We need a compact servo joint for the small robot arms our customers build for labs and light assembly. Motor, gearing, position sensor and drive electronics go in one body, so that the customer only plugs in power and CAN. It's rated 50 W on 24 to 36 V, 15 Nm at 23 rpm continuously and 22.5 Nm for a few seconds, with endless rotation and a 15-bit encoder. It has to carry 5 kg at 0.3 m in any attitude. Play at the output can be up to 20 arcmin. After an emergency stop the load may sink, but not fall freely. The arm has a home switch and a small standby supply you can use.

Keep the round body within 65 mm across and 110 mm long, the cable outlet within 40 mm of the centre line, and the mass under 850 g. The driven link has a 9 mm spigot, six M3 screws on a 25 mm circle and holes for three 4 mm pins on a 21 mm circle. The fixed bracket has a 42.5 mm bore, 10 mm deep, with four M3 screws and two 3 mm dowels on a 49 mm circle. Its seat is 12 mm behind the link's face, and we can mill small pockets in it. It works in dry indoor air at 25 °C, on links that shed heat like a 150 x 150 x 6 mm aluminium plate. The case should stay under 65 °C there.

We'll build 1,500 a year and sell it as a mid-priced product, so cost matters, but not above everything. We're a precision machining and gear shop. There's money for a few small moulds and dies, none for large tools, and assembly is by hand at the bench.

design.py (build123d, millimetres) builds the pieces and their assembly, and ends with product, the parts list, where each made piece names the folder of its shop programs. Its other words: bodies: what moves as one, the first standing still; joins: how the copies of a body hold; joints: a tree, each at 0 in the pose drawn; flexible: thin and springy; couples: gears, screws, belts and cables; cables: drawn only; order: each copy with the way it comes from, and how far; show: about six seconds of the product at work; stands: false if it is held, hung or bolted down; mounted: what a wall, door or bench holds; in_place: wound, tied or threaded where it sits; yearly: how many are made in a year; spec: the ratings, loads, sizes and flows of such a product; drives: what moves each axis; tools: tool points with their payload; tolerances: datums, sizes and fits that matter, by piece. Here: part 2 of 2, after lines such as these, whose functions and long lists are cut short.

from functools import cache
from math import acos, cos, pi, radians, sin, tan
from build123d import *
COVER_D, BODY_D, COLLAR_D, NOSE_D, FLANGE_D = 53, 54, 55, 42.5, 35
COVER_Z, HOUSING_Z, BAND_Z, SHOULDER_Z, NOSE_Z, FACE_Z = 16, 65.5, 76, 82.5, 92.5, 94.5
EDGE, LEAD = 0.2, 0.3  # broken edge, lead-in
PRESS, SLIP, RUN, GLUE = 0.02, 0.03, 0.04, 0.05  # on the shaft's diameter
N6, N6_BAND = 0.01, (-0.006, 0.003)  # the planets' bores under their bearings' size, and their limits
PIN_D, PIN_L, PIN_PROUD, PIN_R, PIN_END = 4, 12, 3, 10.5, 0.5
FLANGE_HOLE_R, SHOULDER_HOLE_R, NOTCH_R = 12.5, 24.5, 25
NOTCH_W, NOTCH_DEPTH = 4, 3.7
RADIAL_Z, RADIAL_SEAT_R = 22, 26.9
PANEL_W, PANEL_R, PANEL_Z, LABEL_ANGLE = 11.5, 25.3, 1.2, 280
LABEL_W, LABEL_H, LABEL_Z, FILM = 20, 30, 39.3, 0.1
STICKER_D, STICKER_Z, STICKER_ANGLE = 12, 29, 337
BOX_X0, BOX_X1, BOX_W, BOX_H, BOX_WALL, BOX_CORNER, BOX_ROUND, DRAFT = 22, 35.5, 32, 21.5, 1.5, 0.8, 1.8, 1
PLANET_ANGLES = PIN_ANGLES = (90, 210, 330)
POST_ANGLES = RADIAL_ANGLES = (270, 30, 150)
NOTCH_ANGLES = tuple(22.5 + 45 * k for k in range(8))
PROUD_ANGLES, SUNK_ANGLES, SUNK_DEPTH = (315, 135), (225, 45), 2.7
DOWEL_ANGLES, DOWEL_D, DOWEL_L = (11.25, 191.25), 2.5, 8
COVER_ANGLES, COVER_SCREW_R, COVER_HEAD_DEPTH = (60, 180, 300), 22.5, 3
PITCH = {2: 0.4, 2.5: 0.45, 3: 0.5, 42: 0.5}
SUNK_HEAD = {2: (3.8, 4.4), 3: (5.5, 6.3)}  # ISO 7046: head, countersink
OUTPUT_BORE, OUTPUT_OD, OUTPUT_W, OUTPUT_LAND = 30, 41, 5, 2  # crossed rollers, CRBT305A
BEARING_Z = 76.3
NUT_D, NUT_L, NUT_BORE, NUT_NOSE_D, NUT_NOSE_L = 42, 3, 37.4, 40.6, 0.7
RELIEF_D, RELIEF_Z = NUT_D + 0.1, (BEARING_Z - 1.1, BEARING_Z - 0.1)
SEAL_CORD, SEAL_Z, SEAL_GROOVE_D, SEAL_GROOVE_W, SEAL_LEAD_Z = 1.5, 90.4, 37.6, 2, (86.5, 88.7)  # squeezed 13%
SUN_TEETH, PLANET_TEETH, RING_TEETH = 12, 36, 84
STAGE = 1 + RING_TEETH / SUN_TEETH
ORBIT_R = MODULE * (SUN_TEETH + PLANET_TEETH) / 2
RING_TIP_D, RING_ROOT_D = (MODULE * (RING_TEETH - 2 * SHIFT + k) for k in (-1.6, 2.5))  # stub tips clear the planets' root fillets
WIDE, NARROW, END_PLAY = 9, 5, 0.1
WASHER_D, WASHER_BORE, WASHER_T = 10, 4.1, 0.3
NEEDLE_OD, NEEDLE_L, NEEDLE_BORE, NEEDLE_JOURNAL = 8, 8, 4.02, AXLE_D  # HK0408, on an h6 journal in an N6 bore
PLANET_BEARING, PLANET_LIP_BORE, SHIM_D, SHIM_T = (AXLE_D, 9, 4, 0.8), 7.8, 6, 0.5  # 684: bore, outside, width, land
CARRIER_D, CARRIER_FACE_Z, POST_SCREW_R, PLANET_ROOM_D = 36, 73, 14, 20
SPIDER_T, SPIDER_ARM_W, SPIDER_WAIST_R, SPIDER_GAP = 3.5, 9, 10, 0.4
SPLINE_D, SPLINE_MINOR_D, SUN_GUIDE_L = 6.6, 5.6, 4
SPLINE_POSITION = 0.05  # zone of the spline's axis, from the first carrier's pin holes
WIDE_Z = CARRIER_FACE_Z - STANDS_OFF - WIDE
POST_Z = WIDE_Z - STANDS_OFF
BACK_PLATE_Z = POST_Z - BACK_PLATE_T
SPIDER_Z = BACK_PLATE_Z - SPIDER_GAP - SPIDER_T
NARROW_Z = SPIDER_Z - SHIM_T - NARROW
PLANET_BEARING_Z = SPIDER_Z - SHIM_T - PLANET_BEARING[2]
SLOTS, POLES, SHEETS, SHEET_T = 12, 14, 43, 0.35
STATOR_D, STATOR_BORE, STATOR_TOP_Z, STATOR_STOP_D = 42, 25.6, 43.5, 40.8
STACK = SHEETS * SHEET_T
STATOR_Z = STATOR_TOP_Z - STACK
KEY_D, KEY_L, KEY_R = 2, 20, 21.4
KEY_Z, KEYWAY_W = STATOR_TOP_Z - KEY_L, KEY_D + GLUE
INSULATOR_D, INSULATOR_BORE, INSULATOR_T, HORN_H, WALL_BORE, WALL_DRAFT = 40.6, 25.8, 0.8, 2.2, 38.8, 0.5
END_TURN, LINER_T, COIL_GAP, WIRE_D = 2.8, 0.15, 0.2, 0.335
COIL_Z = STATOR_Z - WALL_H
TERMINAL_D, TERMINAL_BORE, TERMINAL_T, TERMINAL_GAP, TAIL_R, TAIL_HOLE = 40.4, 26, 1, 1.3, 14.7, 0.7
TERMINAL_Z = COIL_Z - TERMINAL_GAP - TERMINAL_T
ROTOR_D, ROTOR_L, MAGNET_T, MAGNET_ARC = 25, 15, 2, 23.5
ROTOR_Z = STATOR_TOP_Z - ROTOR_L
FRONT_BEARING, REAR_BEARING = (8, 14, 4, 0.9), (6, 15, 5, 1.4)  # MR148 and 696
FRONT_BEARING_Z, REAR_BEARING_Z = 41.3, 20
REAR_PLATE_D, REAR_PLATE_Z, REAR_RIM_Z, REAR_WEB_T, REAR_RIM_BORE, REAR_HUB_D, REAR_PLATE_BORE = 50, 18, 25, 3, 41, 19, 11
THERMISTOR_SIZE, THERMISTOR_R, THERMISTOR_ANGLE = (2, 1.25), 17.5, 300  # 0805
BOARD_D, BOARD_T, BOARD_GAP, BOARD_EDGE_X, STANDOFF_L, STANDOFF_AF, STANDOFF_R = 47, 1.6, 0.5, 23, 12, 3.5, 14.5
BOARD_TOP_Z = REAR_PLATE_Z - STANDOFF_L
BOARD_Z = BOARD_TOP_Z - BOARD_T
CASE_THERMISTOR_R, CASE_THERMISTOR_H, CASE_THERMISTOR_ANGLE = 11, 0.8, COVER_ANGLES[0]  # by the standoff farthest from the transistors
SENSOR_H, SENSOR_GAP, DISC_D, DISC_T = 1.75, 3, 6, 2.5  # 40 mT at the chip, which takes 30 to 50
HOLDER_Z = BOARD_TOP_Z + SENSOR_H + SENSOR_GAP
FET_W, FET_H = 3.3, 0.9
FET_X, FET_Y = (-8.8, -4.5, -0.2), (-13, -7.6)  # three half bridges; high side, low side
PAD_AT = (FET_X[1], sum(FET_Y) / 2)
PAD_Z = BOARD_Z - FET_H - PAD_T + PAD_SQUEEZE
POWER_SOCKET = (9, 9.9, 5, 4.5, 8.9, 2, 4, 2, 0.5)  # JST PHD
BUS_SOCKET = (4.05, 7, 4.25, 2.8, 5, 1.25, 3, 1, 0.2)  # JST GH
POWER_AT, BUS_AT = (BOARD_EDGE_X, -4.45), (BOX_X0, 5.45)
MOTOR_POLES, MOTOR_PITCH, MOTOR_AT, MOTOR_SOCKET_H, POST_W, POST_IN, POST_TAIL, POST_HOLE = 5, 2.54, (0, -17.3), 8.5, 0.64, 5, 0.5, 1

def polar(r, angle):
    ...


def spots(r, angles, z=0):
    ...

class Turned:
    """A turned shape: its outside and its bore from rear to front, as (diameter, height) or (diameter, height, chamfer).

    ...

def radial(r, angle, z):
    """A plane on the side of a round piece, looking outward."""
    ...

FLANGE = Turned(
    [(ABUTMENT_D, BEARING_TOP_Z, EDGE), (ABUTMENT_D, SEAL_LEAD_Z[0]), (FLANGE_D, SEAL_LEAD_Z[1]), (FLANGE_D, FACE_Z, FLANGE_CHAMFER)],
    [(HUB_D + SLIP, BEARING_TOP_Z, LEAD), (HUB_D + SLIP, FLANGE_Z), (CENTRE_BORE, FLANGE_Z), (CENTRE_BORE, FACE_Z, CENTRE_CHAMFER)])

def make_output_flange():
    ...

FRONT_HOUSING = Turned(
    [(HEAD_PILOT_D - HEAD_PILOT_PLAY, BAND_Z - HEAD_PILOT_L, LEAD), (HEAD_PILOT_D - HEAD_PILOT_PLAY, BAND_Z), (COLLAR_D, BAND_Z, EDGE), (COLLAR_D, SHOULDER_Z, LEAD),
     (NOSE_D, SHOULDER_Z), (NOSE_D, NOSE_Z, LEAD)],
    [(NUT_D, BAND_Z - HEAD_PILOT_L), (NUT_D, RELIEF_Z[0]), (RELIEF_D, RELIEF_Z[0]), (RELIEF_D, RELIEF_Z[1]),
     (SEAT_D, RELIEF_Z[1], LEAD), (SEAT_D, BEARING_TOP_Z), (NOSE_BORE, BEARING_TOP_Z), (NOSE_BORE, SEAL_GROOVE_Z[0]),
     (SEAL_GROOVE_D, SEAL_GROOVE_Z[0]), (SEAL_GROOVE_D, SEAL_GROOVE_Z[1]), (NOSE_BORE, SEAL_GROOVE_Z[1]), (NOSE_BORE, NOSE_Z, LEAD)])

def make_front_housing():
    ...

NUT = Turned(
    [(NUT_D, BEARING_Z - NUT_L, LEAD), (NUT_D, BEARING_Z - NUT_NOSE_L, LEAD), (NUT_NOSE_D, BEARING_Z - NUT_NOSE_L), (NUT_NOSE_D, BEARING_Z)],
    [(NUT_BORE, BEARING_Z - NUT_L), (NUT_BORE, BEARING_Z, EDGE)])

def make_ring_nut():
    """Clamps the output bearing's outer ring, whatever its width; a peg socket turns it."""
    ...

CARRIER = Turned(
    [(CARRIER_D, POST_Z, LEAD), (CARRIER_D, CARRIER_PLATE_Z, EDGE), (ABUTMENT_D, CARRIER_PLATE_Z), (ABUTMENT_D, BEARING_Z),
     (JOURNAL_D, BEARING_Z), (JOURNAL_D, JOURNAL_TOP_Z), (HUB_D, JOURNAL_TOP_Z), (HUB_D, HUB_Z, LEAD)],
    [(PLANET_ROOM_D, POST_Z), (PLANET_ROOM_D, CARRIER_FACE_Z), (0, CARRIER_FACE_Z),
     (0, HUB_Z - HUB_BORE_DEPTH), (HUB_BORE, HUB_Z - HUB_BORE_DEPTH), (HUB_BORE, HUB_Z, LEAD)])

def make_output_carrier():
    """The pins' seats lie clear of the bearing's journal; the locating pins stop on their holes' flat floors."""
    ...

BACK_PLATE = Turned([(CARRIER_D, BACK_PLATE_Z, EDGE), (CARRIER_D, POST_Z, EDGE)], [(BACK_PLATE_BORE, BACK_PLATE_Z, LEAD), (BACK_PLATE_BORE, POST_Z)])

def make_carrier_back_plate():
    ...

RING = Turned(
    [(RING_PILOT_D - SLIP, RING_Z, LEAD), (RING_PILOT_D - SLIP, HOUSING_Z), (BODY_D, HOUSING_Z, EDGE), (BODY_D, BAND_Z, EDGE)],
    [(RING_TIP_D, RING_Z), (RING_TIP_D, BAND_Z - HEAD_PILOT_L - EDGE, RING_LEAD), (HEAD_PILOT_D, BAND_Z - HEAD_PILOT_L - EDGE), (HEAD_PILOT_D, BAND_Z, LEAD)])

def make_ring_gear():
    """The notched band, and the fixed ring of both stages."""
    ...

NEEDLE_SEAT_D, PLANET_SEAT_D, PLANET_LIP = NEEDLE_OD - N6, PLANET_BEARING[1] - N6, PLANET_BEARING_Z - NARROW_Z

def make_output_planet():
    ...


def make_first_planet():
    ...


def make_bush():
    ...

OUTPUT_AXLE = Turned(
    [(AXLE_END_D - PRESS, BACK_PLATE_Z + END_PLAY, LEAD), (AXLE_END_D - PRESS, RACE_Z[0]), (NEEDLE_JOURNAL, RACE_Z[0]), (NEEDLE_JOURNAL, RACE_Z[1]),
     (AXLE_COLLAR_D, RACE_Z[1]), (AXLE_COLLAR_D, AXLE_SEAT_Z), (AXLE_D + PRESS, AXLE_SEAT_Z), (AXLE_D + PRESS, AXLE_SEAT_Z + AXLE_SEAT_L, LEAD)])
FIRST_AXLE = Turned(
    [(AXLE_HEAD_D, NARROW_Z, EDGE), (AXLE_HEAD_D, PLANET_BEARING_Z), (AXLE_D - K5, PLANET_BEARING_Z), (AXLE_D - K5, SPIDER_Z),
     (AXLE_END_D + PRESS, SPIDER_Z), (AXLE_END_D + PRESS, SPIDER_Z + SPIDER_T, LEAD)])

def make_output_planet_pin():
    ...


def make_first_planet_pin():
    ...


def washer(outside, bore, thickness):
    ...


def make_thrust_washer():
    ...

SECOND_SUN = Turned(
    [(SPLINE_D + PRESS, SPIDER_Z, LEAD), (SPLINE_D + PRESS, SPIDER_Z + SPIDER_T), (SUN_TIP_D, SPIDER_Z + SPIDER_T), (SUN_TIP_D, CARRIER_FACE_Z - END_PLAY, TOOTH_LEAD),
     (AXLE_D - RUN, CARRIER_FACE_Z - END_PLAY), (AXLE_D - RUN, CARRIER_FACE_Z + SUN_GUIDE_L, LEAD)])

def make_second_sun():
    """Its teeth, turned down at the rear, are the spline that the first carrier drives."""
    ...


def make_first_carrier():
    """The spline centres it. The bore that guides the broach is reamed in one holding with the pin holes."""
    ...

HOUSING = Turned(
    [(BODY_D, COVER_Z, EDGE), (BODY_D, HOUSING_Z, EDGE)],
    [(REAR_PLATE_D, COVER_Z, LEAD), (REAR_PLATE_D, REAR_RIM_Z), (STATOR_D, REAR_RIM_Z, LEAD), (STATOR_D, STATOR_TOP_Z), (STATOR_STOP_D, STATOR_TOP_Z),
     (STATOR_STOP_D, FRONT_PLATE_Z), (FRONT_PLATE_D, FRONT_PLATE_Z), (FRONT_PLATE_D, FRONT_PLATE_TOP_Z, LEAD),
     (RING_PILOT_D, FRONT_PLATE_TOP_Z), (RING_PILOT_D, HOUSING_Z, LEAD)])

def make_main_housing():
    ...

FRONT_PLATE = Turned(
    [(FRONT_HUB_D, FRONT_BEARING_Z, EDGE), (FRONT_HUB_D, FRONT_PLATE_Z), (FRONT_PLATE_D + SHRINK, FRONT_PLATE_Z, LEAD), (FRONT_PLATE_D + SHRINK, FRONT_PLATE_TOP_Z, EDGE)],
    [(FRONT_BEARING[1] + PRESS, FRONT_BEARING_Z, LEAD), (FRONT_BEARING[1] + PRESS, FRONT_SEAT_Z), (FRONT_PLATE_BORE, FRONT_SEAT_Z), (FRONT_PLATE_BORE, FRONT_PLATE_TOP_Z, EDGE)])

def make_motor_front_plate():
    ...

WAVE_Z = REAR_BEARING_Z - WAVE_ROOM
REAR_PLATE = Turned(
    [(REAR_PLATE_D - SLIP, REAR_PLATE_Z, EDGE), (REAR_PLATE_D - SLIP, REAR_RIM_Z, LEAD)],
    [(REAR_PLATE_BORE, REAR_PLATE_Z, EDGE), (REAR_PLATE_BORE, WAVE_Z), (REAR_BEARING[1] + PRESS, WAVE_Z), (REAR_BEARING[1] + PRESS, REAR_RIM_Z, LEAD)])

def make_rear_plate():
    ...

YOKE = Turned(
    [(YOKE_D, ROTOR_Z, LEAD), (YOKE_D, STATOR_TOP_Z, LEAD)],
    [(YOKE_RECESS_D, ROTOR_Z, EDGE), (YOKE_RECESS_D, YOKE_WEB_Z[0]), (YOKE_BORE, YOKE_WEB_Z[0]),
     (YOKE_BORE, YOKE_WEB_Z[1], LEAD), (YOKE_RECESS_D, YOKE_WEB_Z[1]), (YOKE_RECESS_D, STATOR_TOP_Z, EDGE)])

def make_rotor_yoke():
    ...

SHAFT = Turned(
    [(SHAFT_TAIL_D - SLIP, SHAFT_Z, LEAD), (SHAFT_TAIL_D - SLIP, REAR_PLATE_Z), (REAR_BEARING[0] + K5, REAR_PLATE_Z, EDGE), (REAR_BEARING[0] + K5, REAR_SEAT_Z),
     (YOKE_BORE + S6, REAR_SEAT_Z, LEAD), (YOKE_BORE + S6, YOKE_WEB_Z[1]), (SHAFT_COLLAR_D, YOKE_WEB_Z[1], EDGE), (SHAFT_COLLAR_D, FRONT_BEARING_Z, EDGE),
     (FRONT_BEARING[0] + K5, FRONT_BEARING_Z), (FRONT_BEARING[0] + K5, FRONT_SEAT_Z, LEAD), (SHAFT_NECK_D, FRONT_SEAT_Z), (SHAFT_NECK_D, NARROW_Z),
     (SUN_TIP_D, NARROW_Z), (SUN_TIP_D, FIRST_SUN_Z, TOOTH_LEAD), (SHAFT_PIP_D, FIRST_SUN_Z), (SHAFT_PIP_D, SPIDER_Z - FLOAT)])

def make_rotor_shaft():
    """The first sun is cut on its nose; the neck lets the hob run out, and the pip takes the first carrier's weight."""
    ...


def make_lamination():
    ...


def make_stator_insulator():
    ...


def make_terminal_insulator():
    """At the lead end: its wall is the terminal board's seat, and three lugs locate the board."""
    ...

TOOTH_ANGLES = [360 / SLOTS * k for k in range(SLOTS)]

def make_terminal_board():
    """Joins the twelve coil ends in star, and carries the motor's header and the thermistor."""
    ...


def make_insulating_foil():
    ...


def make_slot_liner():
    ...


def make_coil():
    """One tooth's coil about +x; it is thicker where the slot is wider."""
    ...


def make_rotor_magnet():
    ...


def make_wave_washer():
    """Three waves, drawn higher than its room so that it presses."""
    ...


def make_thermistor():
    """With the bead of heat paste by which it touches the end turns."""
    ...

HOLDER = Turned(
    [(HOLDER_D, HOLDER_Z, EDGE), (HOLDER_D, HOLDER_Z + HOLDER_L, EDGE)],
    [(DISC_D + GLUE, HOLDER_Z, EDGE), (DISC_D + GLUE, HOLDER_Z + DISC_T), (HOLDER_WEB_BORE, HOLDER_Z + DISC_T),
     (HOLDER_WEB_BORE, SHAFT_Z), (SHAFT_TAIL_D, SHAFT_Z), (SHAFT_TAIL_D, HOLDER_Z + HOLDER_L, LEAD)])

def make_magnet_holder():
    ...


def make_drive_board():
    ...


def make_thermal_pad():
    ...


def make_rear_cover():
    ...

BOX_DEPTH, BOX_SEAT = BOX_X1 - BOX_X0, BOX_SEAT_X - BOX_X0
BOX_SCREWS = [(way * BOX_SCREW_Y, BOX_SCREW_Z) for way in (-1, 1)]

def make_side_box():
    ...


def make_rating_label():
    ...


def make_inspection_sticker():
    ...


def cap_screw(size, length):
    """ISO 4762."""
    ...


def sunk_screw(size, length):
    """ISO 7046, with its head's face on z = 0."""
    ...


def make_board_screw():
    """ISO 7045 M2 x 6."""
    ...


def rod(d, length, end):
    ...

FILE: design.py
def inner_ring(bore, outside, width, land):
    with BuildPart() as ring:
        revolve(Turned([(bore + 2 * land, 0), (bore + 2 * land, width)], [(bore, 0, EDGE), (bore, width, EDGE)]).section(), Axis.Z)
    return ring.part


def outer_ring(bore, outside, width, land):
    """With its balls or rollers, and its seals."""
    rim, lip = outside - 2 * land, bore + 2 * land + 0.1
    inside = [(rim, 0), (rim, LEAD), (lip, LEAD), (lip, width - LEAD), (rim, width - LEAD), (rim, width)]
    with BuildPart() as ring:
        revolve(Turned([(outside, 0, EDGE), (outside, width, EDGE)], inside).section(), Axis.Z)
    return ring.part


def make_needle_bearing():
    """A drawn cup is oversize until it is pressed in."""
    with BuildPart() as cup:
        revolve(Turned([(NEEDLE_SEAT_D + SLIP, 0, LEAD), (NEEDLE_SEAT_D + SLIP, NEEDLE_L, LEAD)], [(NEEDLE_BORE, 0), (NEEDLE_BORE, NEEDLE_L)]).section(), Axis.Z)
    return cup.part


def make_seal():
    with BuildPart() as ring:
        Torus((FLANGE_D + SEAL_GROOVE_D) / 4, SEAL_CORD / 2)
    return ring.part


GREASE_Z = (NARROW_Z + NARROW + LEAD, WIDE_Z - LEAD)


def make_grease():
    """Drawn as the bead that is laid in the ring between the two rows of planets"""
    return washer(RING_TIP_D, CARRIER_D + 2 * LEAD, GREASE_Z[1] - GREASE_Z[0])


STUD_L, STANDOFF_THREAD = 3, 6


def make_standoff():
    with BuildPart() as standoff:
        with BuildSketch():
            RegularPolygon(STANDOFF_AF / 2, 6, major_radius=False)
        extrude(amount=STANDOFF_L)
        Hole(2 / 2, STANDOFF_THREAD)
        with Locations((0, 0, STANDOFF_L)):
            Cylinder(2 / 2, STUD_L, align=(Align.CENTER, Align.CENTER, Align.MIN))
    return standoff.part


def make_transistor():
    with BuildPart() as chip:
        Box(FET_W, FET_W, FET_H, align=(Align.CENTER, Align.CENTER, Align.MAX))
    return chip.part


def make_encoder_chip():
    """SO-8."""
    with BuildPart() as chip:
        Box(3.9, 4.9, SENSOR_H, align=(Align.CENTER, Align.CENTER, Align.MIN))
        with GridLocations(0, 1.27, 1, 4):
            Box(6, 0.4, 0.25, align=(Align.CENTER, Align.CENTER, Align.MIN))
    return chip.part


def make_case_thermistor():
    """A copper patch on the board brings it the heat of the standoff, and so of the case."""
    with BuildPart() as chip:
        Box(*THERMISTOR_SIZE, CASE_THERMISTOR_H, align=(Align.CENTER, Align.CENTER, Align.MIN))
    return chip.part


def side_socket(depth, width, height, cavity_depth, cavity_w, pitch, poles, rows, pin):
    """A side-entry header; its mouth is at x = 0 and looks toward +x."""
    with BuildPart() as socket:
        Box(depth, width, height, align=(Align.MAX, Align.CENTER, Align.MIN))
        with BuildSketch(Plane.YZ), Locations((0, height / 2)):
            Rectangle(cavity_w, height - 1)
            Rectangle((poles - 1) * pitch - 1, height / 2, align=(Align.CENTER, Align.MIN))  # key
            with GridLocations(pitch, pitch, poles, rows):
                Rectangle(pin, pin, mode=Mode.SUBTRACT)
        extrude(amount=-cavity_depth, mode=Mode.SUBTRACT)
    return socket.part


def make_motor_socket():
    """Its spring contacts stand a little closer than the posts are thick."""
    with BuildPart() as socket:
        Box(MOTOR_POLES * MOTOR_PITCH, MOTOR_PITCH, MOTOR_SOCKET_H, align=(Align.CENTER, Align.CENTER, Align.MIN))
        with BuildSketch(Plane.XY.offset(MOTOR_SOCKET_H)), GridLocations(MOTOR_PITCH, 0, MOTOR_POLES, 1):
            Rectangle(POST_W - RUN, POST_W - RUN)
        extrude(amount=-POST_IN - 1.5, mode=Mode.SUBTRACT)
        chamfer([edge for hole in socket.faces().sort_by(Axis.Z)[-1].inner_wires() for edge in hole.edges()], 0.5)  # funnels
    return socket.part


def make_motor_plug():
    """A pin header that hangs from the terminal board's underside, at z = 0."""
    with BuildPart() as plug:
        Box(MOTOR_POLES * MOTOR_PITCH, MOTOR_PITCH, MOTOR_PITCH, align=(Align.CENTER, Align.CENTER, Align.MAX))
        with BuildSketch(), GridLocations(MOTOR_PITCH, 0, MOTOR_POLES, 1) as posts:
            Rectangle(POST_W, POST_W)
        extrude(amount=BOARD_TOP_Z + MOTOR_SOCKET_H - POST_IN - TERMINAL_Z)
        with BuildSketch(), Locations(*posts.local_locations):
            Rectangle(POST_W, POST_W)
        extrude(amount=TERMINAL_T + POST_TAIL)
    return plug.part


# ================================================================ assembly
def level(z):
    return Location((0, 0, z))


def around(r, angles, z, flip=False):
    return [Location((*polar(r, a), z), (180 * flip, 0, 0)) for a in angles]


def turned_to(angles, z):
    return [Location((0, 0, z), (0, 0, a)) for a in angles]


def planet_places(z):
    """Each planet has a gap toward its sun."""
    return [Location((*polar(ORBIT_R, a), z), (0, 0, a + 180 / PLANET_TEETH)) for a in PLANET_ANGLES]


OUTPUT_BEARING = (OUTPUT_BORE, OUTPUT_OD, OUTPUT_W, OUTPUT_LAND)
WASHER_LEVELS = (POST_Z, CARRIER_FACE_Z - WASHER_T)
BOX_PLANE = Plane(origin=(BOX_X0, 0, 0), x_dir=(0, 1, 0), z_dir=(1, 0, 0))
THERMISTOR_AT = polar(THERMISTOR_R, THERMISTOR_ANGLE)

if __name__ == "__main__":
    lamination, liner, coil, magnet = make_lamination(), make_slot_liner(), make_coil(), make_rotor_magnet()
    output_planet, first_planet, output_pin, first_pin = make_output_planet(), make_first_planet(), make_output_planet_pin(), make_first_planet_pin()
    needles, thrust_washer, standoff, transistor = make_needle_bearing(), make_thrust_washer(), make_standoff(), make_transistor()
    planet_inner, planet_outer, planet_shim = inner_ring(*PLANET_BEARING), outer_ring(*PLANET_BEARING), washer(SHIM_D, WASHER_BORE, SHIM_T)
    locating_pin, dowel = rod(PIN_D, PIN_L, PIN_END), rod(DOWEL_D, DOWEL_L, PIN_END)
    flange_screw, post_screw, radial_screw, board_screw = sunk_screw(3, 10), sunk_screw(3, 8), sunk_screw(2, 6), make_board_screw()
    proud_screw, sunk_cap_screw, band_screw, cover_screw, box_screw = cap_screw(3, 12), cap_screw(2.5, 10), cap_screw(2, 12), cap_screw(2.5, 20), cap_screw(3, 14)
    assembly = Compound(children=[
        level(HOUSING.base) * make_main_housing(),  # Main housing-1
        level(RING.base) * make_ring_gear(),  # Ring gear-1
        level(FRONT_HOUSING.base) * make_front_housing(),  # Front housing-1
        level(0) * make_rear_cover(),  # Rear cover-1
        Location(BOX_PLANE) * make_side_box(),  # Side box-1
        level(FLANGE.base) * make_output_flange(),  # Output flange-1
        level(CARRIER.base) * make_output_carrier(),  # Output carrier-1
        level(BACK_PLATE.base) * make_carrier_back_plate(),  # Carrier back plate-1
        level(BEARING_Z) * inner_ring(*OUTPUT_BEARING),  # Output bearing inner ring-1
        level(BEARING_Z) * outer_ring(*OUTPUT_BEARING),  # Output bearing outer ring-1
        level(NUT.base) * make_ring_nut(),  # Ring nut-1
        level(SEAL_Z) * make_seal(),  # Output seal-1
        *[place * output_planet for place in planet_places(WIDE_Z)],  # Output planet
        *[place * needles for place in planet_places(WIDE_Z + (WIDE - NEEDLE_L) / 2)],  # Needle bearing
        *[place * output_pin for place in around(ORBIT_R, PLANET_ANGLES, OUTPUT_AXLE.base)],  # Output planet pin
        level(SECOND_SUN.base) * make_second_sun(),  # Second sun-1
        level(SPIDER_Z) * make_first_carrier(),  # First carrier-1
        *[place * first_planet for place in planet_places(NARROW_Z)],  # First planet
        *[place * planet_inner for place in around(ORBIT_R, PLANET_ANGLES, PLANET_BEARING_Z)],  # Planet bearing inner ring
        *[place * planet_outer for place in around(ORBIT_R, PLANET_ANGLES, PLANET_BEARING_Z)],  # Planet bearing outer ring
        *[place * planet_shim for place in around(ORBIT_R, PLANET_ANGLES, SPIDER_Z - SHIM_T)],  # Planet shim
        level(CARRIER_FACE_Z) * make_bush(),  # Bush-1
        level(GREASE_Z[0]) * make_grease(),  # Gear grease-1
        *[place * first_pin for place in around(ORBIT_R, PLANET_ANGLES, FIRST_AXLE.base)],  # First planet pin
        *[place * thrust_washer for z in WASHER_LEVELS for place in around(ORBIT_R, PLANET_ANGLES, z)],  # Thrust washer
        level(FRONT_PLATE.base) * make_motor_front_plate(),  # Motor front plate-1
        level(REAR_PLATE.base) * make_rear_plate(),  # Rear plate-1
        level(REAR_PLATE_Z + REAR_WEB_T) * make_insulating_foil(),  # Insulating foil-1
        *[level(STATOR_Z + k * SHEET_T) * lamination for k in range(SHEETS)],  # Lamination
        Location((KEY_R, 0, KEY_Z)) * rod(KEY_D, KEY_L, EDGE),  # Stator key-1
        level(STATOR_TOP_Z) * make_stator_insulator(),  # Stator insulator-1
        Location((0, 0, STATOR_Z), (180, 0, 0)) * make_terminal_insulator(),  # Terminal insulator-1
        level(TERMINAL_Z) * make_terminal_board(),  # Terminal board-1
        *[place * liner for place in turned_to([a + 180 / SLOTS for a in TOOTH_ANGLES], STATOR_Z - INSULATOR_T)],  # Slot liner
        *[place * coil for place in turned_to(TOOTH_ANGLES, STATOR_Z + STACK / 2)],  # Stator coil
        Location((*THERMISTOR_AT, TERMINAL_Z + TERMINAL_T), (0, 0, THERMISTOR_ANGLE + 90)) * make_thermistor(),  # Thermistor-1
        level(SHAFT.base) * make_rotor_shaft(),  # Rotor shaft-1
        level(YOKE.base) * make_rotor_yoke(),  # Rotor yoke-1
        *[place * magnet for place in turned_to([360 / POLES * k for k in range(POLES)], ROTOR_Z)],  # Rotor magnet
        level(FRONT_BEARING_Z) * inner_ring(*FRONT_BEARING),  # Front bearing inner ring-1
        level(FRONT_BEARING_Z) * outer_ring(*FRONT_BEARING),  # Front bearing outer ring-1
        level(REAR_BEARING_Z) * inner_ring(*REAR_BEARING),  # Rear bearing inner ring-1
        level(REAR_BEARING_Z) * outer_ring(*REAR_BEARING),  # Rear bearing outer ring-1
        level(WAVE_Z) * make_wave_washer(),  # Wave washer-1
        level(HOLDER.base) * make_magnet_holder(),  # Magnet holder-1
        level(HOLDER_Z) * rod(DISC_D, DISC_T, 0.15),  # Encoder magnet-1
        level(BOARD_Z) * make_drive_board(),  # Drive board-1
        level(BOARD_TOP_Z) * make_encoder_chip(),  # Encoder chip-1
        Location((*polar(CASE_THERMISTOR_R, CASE_THERMISTOR_ANGLE), BOARD_TOP_Z), (0, 0, CASE_THERMISTOR_ANGLE + 90)) * make_case_thermistor(),  # Case thermistor-1
        *[Location((x, y, BOARD_Z)) * transistor for x in FET_X for y in FET_Y],  # Transistor
        Location((*POWER_AT, BOARD_TOP_Z)) * side_socket(*POWER_SOCKET),  # Power socket-1
        Location((*BUS_AT, BOARD_TOP_Z)) * side_socket(*BUS_SOCKET),  # Bus socket-1
        Location((*MOTOR_AT, BOARD_TOP_Z)) * make_motor_socket(),  # Motor socket-1
        Location((*MOTOR_AT, TERMINAL_Z)) * make_motor_plug(),  # Motor plug-1
        Location((*PAD_AT, PAD_Z)) * make_thermal_pad(),  # Thermal pad-1
        *[place * standoff for place in around(STANDOFF_R, COVER_ANGLES, BOARD_TOP_Z)],  # Standoff
        *[place * locating_pin for place in around(PIN_R, PIN_ANGLES, FACE_Z + PIN_PROUD - PIN_L)],  # Locating pin
        *[place * dowel for place in around(SHOULDER_HOLE_R, DOWEL_ANGLES, BAND_Z - DOWEL_L / 2)],  # Dowel
        *[place * flange_screw for place in around(FLANGE_HOLE_R, POST_ANGLES, FACE_Z)],  # Flange screw
        *[place * post_screw for place in around(POST_SCREW_R, POST_ANGLES, BACK_PLATE_Z, flip=True)],  # Post screw
        *[place * proud_screw for place in around(SHOULDER_HOLE_R, PROUD_ANGLES, SHOULDER_Z)],  # Shoulder screw
        *[place * sunk_cap_screw for place in around(SHOULDER_HOLE_R, SUNK_ANGLES, SHOULDER_Z - SUNK_DEPTH)],  # Sunk shoulder screw
        *[place * band_screw for place in around(NOTCH_R, NOTCH_ANGLES, BAND_Z - NOTCH_DEPTH)],  # Band screw
        *[Location(radial(RADIAL_SEAT_R, a, RADIAL_Z)) * Rot(0, 0, 20) * radial_screw for a in RADIAL_ANGLES],  # Radial screw
        *[place * board_screw for place in around(STANDOFF_R, COVER_ANGLES, BOARD_Z, flip=True)],  # Board screw
        *[place * cover_screw for place in around(COVER_SCREW_R, COVER_ANGLES, COVER_HEAD_DEPTH, flip=True)],  # Cover screw
        *[Location(BOX_PLANE) * Location((x, y, BOX_SEAT)) * box_screw for x, y in BOX_SCREWS],  # Box screw
        Location((0, 0, LABEL_Z), (0, 0, LABEL_ANGLE)) * make_rating_label(),  # Rating label-1
        Location((0, 0, STICKER_Z), (0, 0, STICKER_ANGLE)) * make_inspection_sticker(),  # Inspection sticker-1
    ])


# ================================================================ product
def copies(name, last, first=1):
    return [f"{name}-{k}" for k in range(first, last + 1)]


def made(name, material, finish, **more):
    return {name: {"folder": name.lower().replace(" ", "_"), "material": material, "finish": finish, **more}}


def thread(size, z0, z1, male=True):
    return {"male": male, "d": size, "pitch": PITCH[size], "from": [0, 0, z0], "to": [0, 0, z1]}


def sunk(size, length):
    return {"bought": f"countersunk screw ISO 7046 M{size}x{length}, cross recess", "material": "stainless steel 304", "finish": "stainless steel",
            "threads": [thread(size, (size - SUNK_HEAD[size][1]) / 2, -length)]}


def put(what, way=None, travel=30):
    step = {"put": what if isinstance(what, list) else [what]}
    return step | {"from": list(way), "travel": travel} if way else step


def hinge(name, on, moves, at=(0, 0, 0)):
    return {"name": name, "type": "hinge", "on": on, "moves": moves, "at": list(at), "axis": [0, 0, 1]}


def bearing(name, k=1):
    return [f"{name} bearing outer ring-{k}", f"{name} bearing inner ring-{k}"]


def coil_end(angle):
    """From the end turn down through its hole in the terminal board, under which it is soldered."""
    return {"d": WIRE_D, "finish": "copper", "through": [["housing", [*polar(TAIL_R, angle), z], list(REAR)] for z in (COIL_Z, TERMINAL_Z)]}


FRONT, REAR, THREE = (0, 0, 1), (0, 0, -1), (1, 2, 3)
ALUMINIUM, GEAR_STEEL, ANODISED = "aluminium 6061-T6", "case-hardening steel 16MnCr5", "black anodised"
PLANET_TURNS = -RING_TEETH / PLANET_TEETH

product = {
    "name": "Integrated geared servo joint, 50 W, 15 N m",
    "yearly": 1500,
    "pieces": {
        **made("Main housing", ALUMINIUM, ANODISED),
        **made("Ring gear", "alloy steel 42CrMo4", "black oxide"),  # tempered tube; hollow flanks carry 360 MPa and need no hardening
        **made("Front housing", ALUMINIUM, ANODISED, threads=[thread(NUT_D, 0, RELIEF_Z[0] - FRONT_HOUSING.base, male=False)]),
        **made("Rear cover", ALUMINIUM, ANODISED),
        **made("Side box", "ABS", "#222222 plastic"),
        **made("Output flange", "stainless steel 303", "stainless steel"),
        **made("Output carrier", "alloy steel 42CrMo4", "steel"),
        **made("Carrier back plate", "steel C45", "steel"),
        **made("Ring nut", "steel C45", "steel", threads=[thread(NUT_D, 0, NUT_L - NUT_NOSE_L)]),
        **made("Output planet", GEAR_STEEL, "steel"),
        **made("First planet", GEAR_STEEL, "steel"),
        **made("Second sun", GEAR_STEEL, "steel"),
        **made("First carrier", "steel C45", "steel"),
        **made("Output planet pin", "bearing steel 100Cr6", "steel"),
        **made("First planet pin", "bearing steel 100Cr6", "steel"),
        **made("Bush", "phosphor bronze", "bronze"),
        **made("Thrust washer", "spring steel", "steel"),
        **made("Motor front plate", ALUMINIUM, "aluminium"),
        **made("Rear plate", ALUMINIUM, "aluminium"),
        **made("Lamination", "electrical steel M270-35A", "steel"),
        **made("Stator insulator", "PBT-GF30 V0", "#e8e2cf plastic"),
        **made("Terminal insulator", "PBT-GF30 V0", "#e8e2cf plastic"),
        **made("Terminal board", "FR4", "green plastic"),
        **made("Insulating foil", "PET", "white plastic"),  # self-adhesive, class B
        **made("Rotor shaft", GEAR_STEEL, "steel"),
        **made("Rotor yoke", "free-cutting steel 11SMnPb30", "steel"),
        **made("Magnet holder", "brass C360", "brass"),
        **made("Drive board", "FR4", "green plastic"),
        **made("Thermal pad", "silicone", "#7fa6c9 plastic"),
        "Output bearing inner ring": {"bought": "crossed roller bearing CRBT305A, 30 x 41 x 5", "material": "bearing steel 100Cr6", "finish": "steel", "grams": 7},
        "Output bearing outer ring": {"bought": "crossed roller bearing CRBT305A, 30 x 41 x 5", "material": "bearing steel 100Cr6", "finish": "steel", "grams": 11.3},
        "Output seal": {"bought": "ORING 35x1.5", "material": "rubber FKM"},
        "Front bearing inner ring": {"bought": "ball bearing MR148-2RS, 8 x 14 x 4", "material": "bearing steel 100Cr6", "finish": "steel", "grams": 0.7},
        "Front bearing outer ring": {"bought": "ball bearing MR148-2RS, 8 x 14 x 4", "material": "bearing steel 100Cr6", "finish": "steel", "grams": 1.5},
        "Rear bearing inner ring": {"bought": "BEARING 696"},  # the sealed kind, 2RS

        "Rear bearing outer ring": {"bought": "BEARING 696"},
        "Planet bearing inner ring": {"bought": "BEARING 684"},  # the shielded kind, ZZ, with MC5 play for its tight seat
        "Planet bearing outer ring": {"bought": "BEARING 684"},
        "Planet shim": {"bought": "shim washer 4 x 6 x 0.5", "material": "spring steel", "finish": "steel"},
        # A drawn cup must not be pressed against a shoulder: its stepped mandrel stops on the planet's face.
        "Needle bearing": {"bought": "drawn-cup needle bearing HK0408, 4 x 8 x 8", "material": "bearing steel 100Cr6", "finish": "steel", "grams": 1.6},
        # A fill for life: 2 g on the teeth of ring and suns, and 1 g in needles, rollers, bush and seal and on the thrust washers.
        "Gear grease": {"bought": "gear grease DIN 51825 KPHC1N-40, lithium complex with EP additives, 3 g", "material": "grease", "finish": "#c9a55a plastic", "grams": 3},
        "Wave washer": {"bought": "wave spring washer for a 15 mm bearing, 11 N", "material": "spring steel", "finish": "blackened steel", "flexible": True},
        "Slot liner": {"bought": "slot liner, aramid paper 0.15", "material": "aramid paper", "finish": "#efe6c8 plastic", "grams": 0.04, "flexible": True},
        # Needle-wound in pairs, to a copper fill of 0.43; a phase is two parallel pairs, in star. The turns are left undrawn
        "Stator coil": {"bought": f"enamelled copper wire {WIRE_D}, class 200, motor winding of 76 turns", "material": "copper", "finish": "copper", "grams": 2.85},
        "Thermistor": {"bought": "NTC thermistor 10k, 0805", "material": "ceramic", "finish": "black plastic", "grams": 0.01},
        "Case thermistor": {"bought": "NTC thermistor 10k 1%, 0805", "material": "ceramic", "finish": "black plastic", "grams": 0.01},
        "Rotor magnet": {"bought": "rotor arc magnet NdFeB N48SH, R12.5 x R10.5 x 15", "material": "NdFeB", "finish": "nickel", "grams": 1.06},
        "Encoder magnet": {"bought": "MAGNET 6x2.5"},  # magnetised across its diameter
        "Encoder chip": {"bought": "magnetic angle sensor TLE5012B, 15 bit, SO-8", "material": "epoxy", "finish": "black plastic", "grams": 0.1},
        "Transistor": {"bought": "MOSFET CSD18543Q3A, 60 V 12 A", "material": "epoxy", "finish": "black plastic", "grams": 0.05},
        "Power socket": {"bought": "header JST S8B-PHDSS, 3 A a pole", "material": "PA6", "finish": "white plastic", "grams": 0.6},
        "Bus socket": {"bought": "header JST SM03B-GHS-TB", "material": "PA6", "finish": "white plastic", "grams": 0.15},
        "Motor socket": {"bought": "socket strip 1 x 5, pitch 2.54, gold, 4.7 A a pole, 125 C", "material": "PA6", "finish": "black plastic", "grams": 0.5},
        "Motor plug": {"bought": "long pin header 1 x 5, pitch 2.54, gold, 4.7 A a pole, 125 C", "material": "PA6", "finish": "black plastic", "grams": 0.35},
        "Standoff": {"bought": "hexagon standoff M2 x 12, male and female", "material": "brass C360", "finish": "brass",
                     "threads": [thread(2, STANDOFF_L, STANDOFF_L + STUD_L), thread(2, 0, STANDOFF_THREAD, male=False)]},
        "Locating pin": {"bought": "ISO2338 4x12", "finish": "steel"},
        "Dowel": {"bought": "ISO2338 2.5x8"},
        "Stator key": {"bought": "ISO2338 2x20"},
        "Flange screw": sunk(3, 10),
        "Post screw": sunk(3, 8),
        "Radial screw": sunk(2, 6),
        "Shoulder screw": {"bought": "ISO4762 M3x12", "finish": "blackened steel"},
        "Sunk shoulder screw": {"bought": "ISO4762 M2.5x10", "finish": "blackened steel"},
        "Band screw": {"bought": "ISO4762 M2x12", "finish": "blackened steel"},
        "Cover screw": {"bought": "ISO4762 M2.5x20", "finish": "blackened steel"},
        "Box screw": {"bought": "ISO4762 M3x14", "finish": "blackened steel"},  # the self-locking kind, with a nylon patch to DIN 267-28
        "Board screw": {"bought": "ISO7045 M2x6"},
        "Rating label": {"bought": "self-adhesive polyester label 20 x 30", "material": "PET", "finish": "#d8d8d8 plastic", "flexible": True},
        "Inspection sticker": {"bought": "self-adhesive polyester label, round, 12", "material": "PET", "finish": "#2a2a2a plastic", "flexible": True},
    },
    "bodies": {
        "housing": ["Main housing-1"],
        "output": ["Output flange-1", "Output carrier-1", "Carrier back plate-1", "Bush-1", "Output bearing inner ring-1",
                   *copies("Output planet pin", 3), *copies("Thrust washer", 6), *copies("Locating pin", 3), *copies("Flange screw", 3), *copies("Post screw", 3)],
        **{f"output planet {k}": [f"Output planet-{k}", f"Needle bearing-{k}"] for k in THREE},
        "first carrier": ["First carrier-1", "Second sun-1", *copies("First planet pin", 3), *copies("Planet bearing inner ring", 3), *copies("Planet shim", 3)],
        **{f"first planet {k}": [f"First planet-{k}", f"Planet bearing outer ring-{k}"] for k in THREE},
        "rotor": ["Rotor shaft-1", "Rotor yoke-1", *copies("Rotor magnet", POLES), "Front bearing inner ring-1", "Rear bearing inner ring-1", "Magnet holder-1", "Encoder magnet-1"],
    },
    # Standoffs, ring nut and all screws but the box's are set with medium thread locker, for which joins has no word
    # M2 take 0.2 N m, M2.5 0.5, M3 0.8 and the ring nut 20.
    # The box screws bear on ABS, which that locker cracks: they go in dry, and take 0.08 N m over the drag of their nylon patch.
    "joins": [
        *[[f"Lamination-{k}", f"Lamination-{k + 1}", "glue"] for k in range(1, SHEETS)],
        ["Stator key-1", "Main housing-1", "glue"],  # retaining compound for 200 C; the keyway, not the glue, takes the torque
        # Front plate and stator are shrunk in at one heating of the housing to 150 C, which gives them 0.06 of play
        *[[part, "Main housing-1", "press"] for part in ("Motor front plate-1", *copies("Lamination", SHEETS))],
        ["Stator insulator-1", f"Lamination-{SHEETS}", "glue"], ["Terminal insulator-1", "Lamination-1", "glue"],
        *[[f"Slot liner-{k}", f"Stator coil-{k}", "glue"] for k in range(1, SLOTS + 1)],  # varnish
        *[[coil, "Stator insulator-1", "glue"] for coil in copies("Stator coil", SLOTS)],
        ["Terminal board-1", "Terminal insulator-1", "glue"], ["Insulating foil-1", "Rear plate-1", "glue"],
        ["Thermistor-1", "Terminal board-1", "solder"], ["Motor plug-1", "Terminal board-1", "solder"],
        # Retaining compound, which sets under the wave washer's preload.
        ["Front bearing outer ring-1", "Motor front plate-1", "glue"], ["Rear bearing outer ring-1", "Rear plate-1", "glue"],
        *[[part, "Rotor shaft-1", "press"] for part in ("Rotor yoke-1", "Front bearing inner ring-1", "Rear bearing inner ring-1")],
        ["Magnet holder-1", "Rotor shaft-1", "glue"],  # retaining compound for 150 C
        *[[magnet, "Rotor yoke-1", "glue"] for magnet in copies("Rotor magnet", POLES)],
        ["Encoder magnet-1", "Magnet holder-1", "glue"],
        ["Second sun-1", "First carrier-1", "press"],
        *[[f"First planet pin-{k}", "First carrier-1", "press"] for k in THREE],
        *[[f"Planet bearing outer ring-{k}", f"First planet-{k}", "press"] for k in THREE],
        *[[f"Needle bearing-{k}", f"Output planet-{k}", "press"] for k in THREE],
        *[[part, "Output carrier-1", "press"] for part in ("Bush-1", *copies("Output planet pin", 3), *copies("Locating pin", 3), "Output bearing inner ring-1")],
        *[[dowel, "Ring gear-1", "press"] for dowel in copies("Dowel", 2)],
        *[[part, "Drive board-1", "solder"] for part in ("Encoder chip-1", "Case thermistor-1", "Power socket-1", "Bus socket-1", "Motor socket-1", *copies("Transistor", 6))],
        ["Rating label-1", "Main housing-1", "glue"], ["Inspection sticker-1", "Main housing-1", "glue"],
    ],
    "joints": [
        hinge("output", "housing", "output", (0, 0, BEARING_Z + OUTPUT_W / 2)),
        *[hinge(f"output planet {k}", "output", f"output planet {k}", at) for k, at in zip(THREE, spots(ORBIT_R, PLANET_ANGLES, WIDE_Z + WIDE / 2))],
        hinge("first carrier", "output", "first carrier", (0, 0, CARRIER_FACE_Z + SUN_GUIDE_L / 2)),
        *[hinge(f"first planet {k}", "first carrier", f"first planet {k}", at) for k, at in zip(THREE, spots(ORBIT_R, PLANET_ANGLES, PLANET_BEARING_Z + PLANET_BEARING[2] / 2))],
        hinge("rotor", "housing", "rotor", (0, 0, ROTOR_Z + ROTOR_L / 2)),
    ],
    "couples": [
        *[{"follows": f"output planet {k}", "drive": "output", "ratio": PLANET_TURNS, "between": [f"Output planet-{k}", "Ring gear-1"]} for k in THREE],
        {"follows": "first carrier", "drive": "output planet 1", "ratio": -PLANET_TEETH / SUN_TEETH, "between": ["Second sun-1", "Output planet-1"]},
        *[{"follows": f"first planet {k}", "drive": "output", "ratio": STAGE * PLANET_TURNS, "between": [f"First planet-{k}", "Ring gear-1"]} for k in THREE],
        {"follows": "rotor", "drive": "first planet 1", "ratio": STAGE / PLANET_TURNS, "between": ["Rotor shaft-1", "First planet-1"]},
    ],
    # Warm, the motor gives 0.128 N m an ampere, and a phase has 0.9 ohm (0.7 cold). With 95% in the greased gears, and the drag of seals and iron,
    # 15 N m ask 0.265 N m and 2.07 A of it; 2.2 A give 0.28, and 3.3 A give 23.8 N m for seconds. At 23 rpm a phase asks 12.2 V of the 13.2 that 24 V gives.
    # At rated power it takes 2.2 A from 24 V and sheds 17 W. It is rated on an aluminium plate of 150 x 150 x 6 in air of 25 C: case 55 C, winding 75 C.
    # In free air the case would reach 85 C, too hot to touch, and the winding 105 C; the controller warns over CAN at 58 C on the case and shorts the phases at 62 C.
    # It shorts them too at 110 C in the winding or 80 C on its own chip, for a mere cutback would let a held load drop.
    # Backlash is about 15 arcmin.
    "drives": [{"joint": "output", "by": ["Stator coil-1", "Rotor magnet-1"], "rated": 15, "peak": 22.5, "speed": 138, "brake": False}],
    # The rating is 5 kg on a 0.3 m lever of the user's, in any attitude; the tool point is the flange's middle, and that load stands under loads.
    # The output bearing (C 1.77 kN, C0 1.97 kN, pitch circle 35.5) bears 35 N m of tilt: 2.3 times that load, under which it lasts 8,000 h at 23 rpm.
    "tools": [{"on": "Output flange-1", "at": [0, 0, FACE_Z], "payload_kg": 5}],
    # Rails
    #   VIN, 24 to 36 V from the robot's supply, 2.2 A rated and 4 A at peak: Power socket (J1) poles 1 and 2, ground on 3 and 4, 3 A each.
    #   VM, the same behind a 4 A slow fuse and a 40 V surge diode: three half bridges (60 V, 12 A) and their gate driver, DRV8323H.
    #     Two hybrid polymer capacitors of 47 uF 63 V bear 2.9 A of ripple; the bridges draw 1.3 A rated and 2.1 A at peak.
    #   VAUX, 12 to 36 V, 50 mA, from ahead of the stop contactor or from a back-up battery: J1 pole 8, behind a 0.5 A fuse.
    #   11 V, 25 mA for the gates, from the driver's own charge pump and regulator.
    #   3.3 V, 0.15 A of 0.6 A, by an LMR16006 from VM or VAUX, whichever is higher: controller STM32G431, angle sensor, CAN transceiver.
    # Loads and inputs
    #   Motor, 2.1 A rated and 3.3 A at peak: the half bridges, by Motor socket (J3) poles 1 to 3, Motor plug, Terminal board and the coil ends (cables 1 to 12).
    #   Winding thermistor: an analogue input of the controller, by J3 poles 4 and 5.
    #   Case thermistor: another analogue input; on the board, with a copper patch to the standoff beside it.
    #   Encoder chip: on the board under the rotor's magnet, read by SPI; no cable. On VAUX the controller goes on counting its turns through a stop.
    #   Home switch of the robot's, closing to the supply: J1 pole 7. It gives the count back after both supplies were off.
    #   Brake resistor on the power cable that we supply, 47 ohm 50 W, across J1 poles 5 (VM) and 6: a chopper turns it on at 39 V. It takes 32 W; the rated load gives back 22.
    #     If VM still reaches 42 V, the controller shorts the phases, and the winding takes the energy. The surge diode begins at 44 V.
    #   Commands: CAN at the Bus socket (J2). The user's two cables come in by the slots of the side box.
    #   It has no holding brake and no fan. The robot's stop button opens the contactor that feeds VIN, and so cuts the drive. The controller then
    #   shorts the phases, with the gate driver fed by the turning motor, and the rated load sinks at about 10 rpm.
    "cables": [coil_end(angle) for angle in TOOTH_ANGLES],
    "order": [
        put("Main housing-1"),
        {"group": "terminals", "steps": [put("Terminal board-1"), put("Thermistor-1", FRONT, 5), put("Motor plug-1", REAR, 5)]},
        {"group": "stator", "steps": [
            put("Lamination-1"), *[put(sheet, FRONT, 5) for sheet in copies("Lamination", SHEETS, 2)],
            put("Stator insulator-1", FRONT, 10), put("Terminal insulator-1", REAR, 10), put(copies("Slot liner", SLOTS), FRONT, 25),
            *[{"put": [coil], "in_place": "wound"} for coil in copies("Stator coil", SLOTS)], put("@terminals", REAR, 10)]},
        put("Stator key-1", REAR), put("Motor front plate-1", FRONT),
        put("@stator", REAR, 35),
        {"group": "rotor", "steps": [
            put("Rotor shaft-1"), put("Rotor yoke-1", REAR), put(copies("Rotor magnet", POLES), FRONT, 20),
            put(bearing("Front"), FRONT, 20), put(bearing("Rear"), REAR, 15), put("Magnet holder-1", REAR, 10), put("Encoder magnet-1", REAR, 10)]},
        put("@rotor", REAR, 50),
        {"group": "rear plate", "steps": [put("Rear plate-1"), put("Insulating foil-1", FRONT, 10), put("Wave washer-1", FRONT, 10)]},
        put("@rear plate", REAR, 20),
        *[put(f"Radial screw-{k}", (*polar(1, a), 0), 10) for k, a in zip(THREE, RADIAL_ANGLES)],
        put("Ring gear-1", FRONT, 20), put(copies("Band screw", 8), FRONT, 20), put(copies("Dowel", 2), FRONT, 10),
        *[{"group": f"first planet {k}", "steps": [put(f"First planet-{k}"), put(bearing("Planet", k), FRONT, 10)]} for k in THREE],
        *[{"group": f"first pin {k}", "steps": [put(f"First planet pin-{k}"), put(f"@first planet {k}", FRONT, 15), put(f"Planet shim-{k}", FRONT, 10)]} for k in THREE],
        {"group": "first stage", "steps": [put("First carrier-1"), put("Second sun-1", FRONT, 10), *[put(f"@first pin {k}", REAR, 10) for k in THREE]]},
        # The first stage, and later the head, sink in under their own weight while the rotor is rocked, until the chamfered teeth find their mesh.
        put("@first stage", FRONT),
        put("Gear grease-1", FRONT, 20),
        *[{"group": f"output planet {k}", "steps": [put(f"Output planet-{k}"), put(f"Needle bearing-{k}", FRONT, 12)]} for k in THREE],
        {"group": "cage", "steps": [
            put("Output carrier-1"), put("Bush-1", REAR, 20), put(copies("Output planet pin", 3), REAR, 20), put(copies("Thrust washer", 6, 4), REAR, 15),
            *[put(f"@output planet {k}", REAR, 15) for k in THREE], put(copies("Thrust washer", 3), REAR, 10),
            put("Carrier back plate-1", REAR, 10), put(copies("Post screw", 3), REAR, 12)]},
        # A sleeve through the nose backs the inner ring while the cage is pressed in; the seal follows.
        {"group": "head", "steps": [
            put("Front housing-1"), put(bearing("Output"), REAR, 12), put("Ring nut-1", REAR, 8), put("@cage", REAR, 20), put("Output seal-1", FRONT, 8),
            put("Output flange-1", FRONT, 15), put(copies("Locating pin", 3), FRONT, 15), put(copies("Flange screw", 3), FRONT, 15)]},
        put("@head", FRONT, 25),
        put(copies("Shoulder screw", 2), FRONT), put(copies("Sunk shoulder screw", 2), FRONT),
        put(copies("Standoff", 3), REAR, 15),
        {"group": "electronics", "steps": [
            put("Drive board-1"), put(copies("Transistor", 6), REAR, 5), put(["Encoder chip-1", "Case thermistor-1", "Power socket-1", "Bus socket-1", "Motor socket-1"], FRONT, 10)]},
        put("@electronics", REAR, 15),  # its socket slides onto the motor's plug
        put(copies("Board screw", 3), REAR, 10),
        {"group": "cover", "steps": [put("Rear cover-1"), put("Thermal pad-1", FRONT, 20)]},
        put("@cover", REAR, 20), put(copies("Cover screw", 3), REAR),
        put("Side box-1", (1, 0, 0), 15), put(copies("Box screw", 2), (1, 0, 0), 20),
        put("Rating label-1", (*polar(1, LABEL_ANGLE), 0), 10), put("Inspection sticker-1", (*polar(1, STICKER_ANGLE), 0), 15),
    ],
    "tolerances": {
        **{name: {"features": [{"at": [0, 0, width / 2], "size": list(N6_BAND)}]} for name, width in (("Output planet", WIDE), ("First planet", NARROW))},
        "First carrier": {"features": [{"at": [0, 0, SPIDER_T / 2], "d": SPLINE_D, "position": SPLINE_POSITION}]},
        "together": [["Output carrier", "Output flange"]],
    },
    "show": [{"move": {"output": 360}, "seconds": 3}, {"move": {"output": 180}, "seconds": 1.5}, {"move": {"output": 0}, "seconds": 1.5}],
    "stands": False,
    "mounted": ["Front housing-1"],
    "spec": {"grams": 650, "size": [BOX_X1 + COLLAR_D / 2, COLLAR_D, FACE_Z + PIN_PROUD], "volts": 24, "watts": 50,
             "loads": [{"joint": "output", "newton_metres": 15}, {"on": "Output flange-1", "newtons": 49, "way": list(REAR), "at": [300, 0, FACE_Z]}]},
}
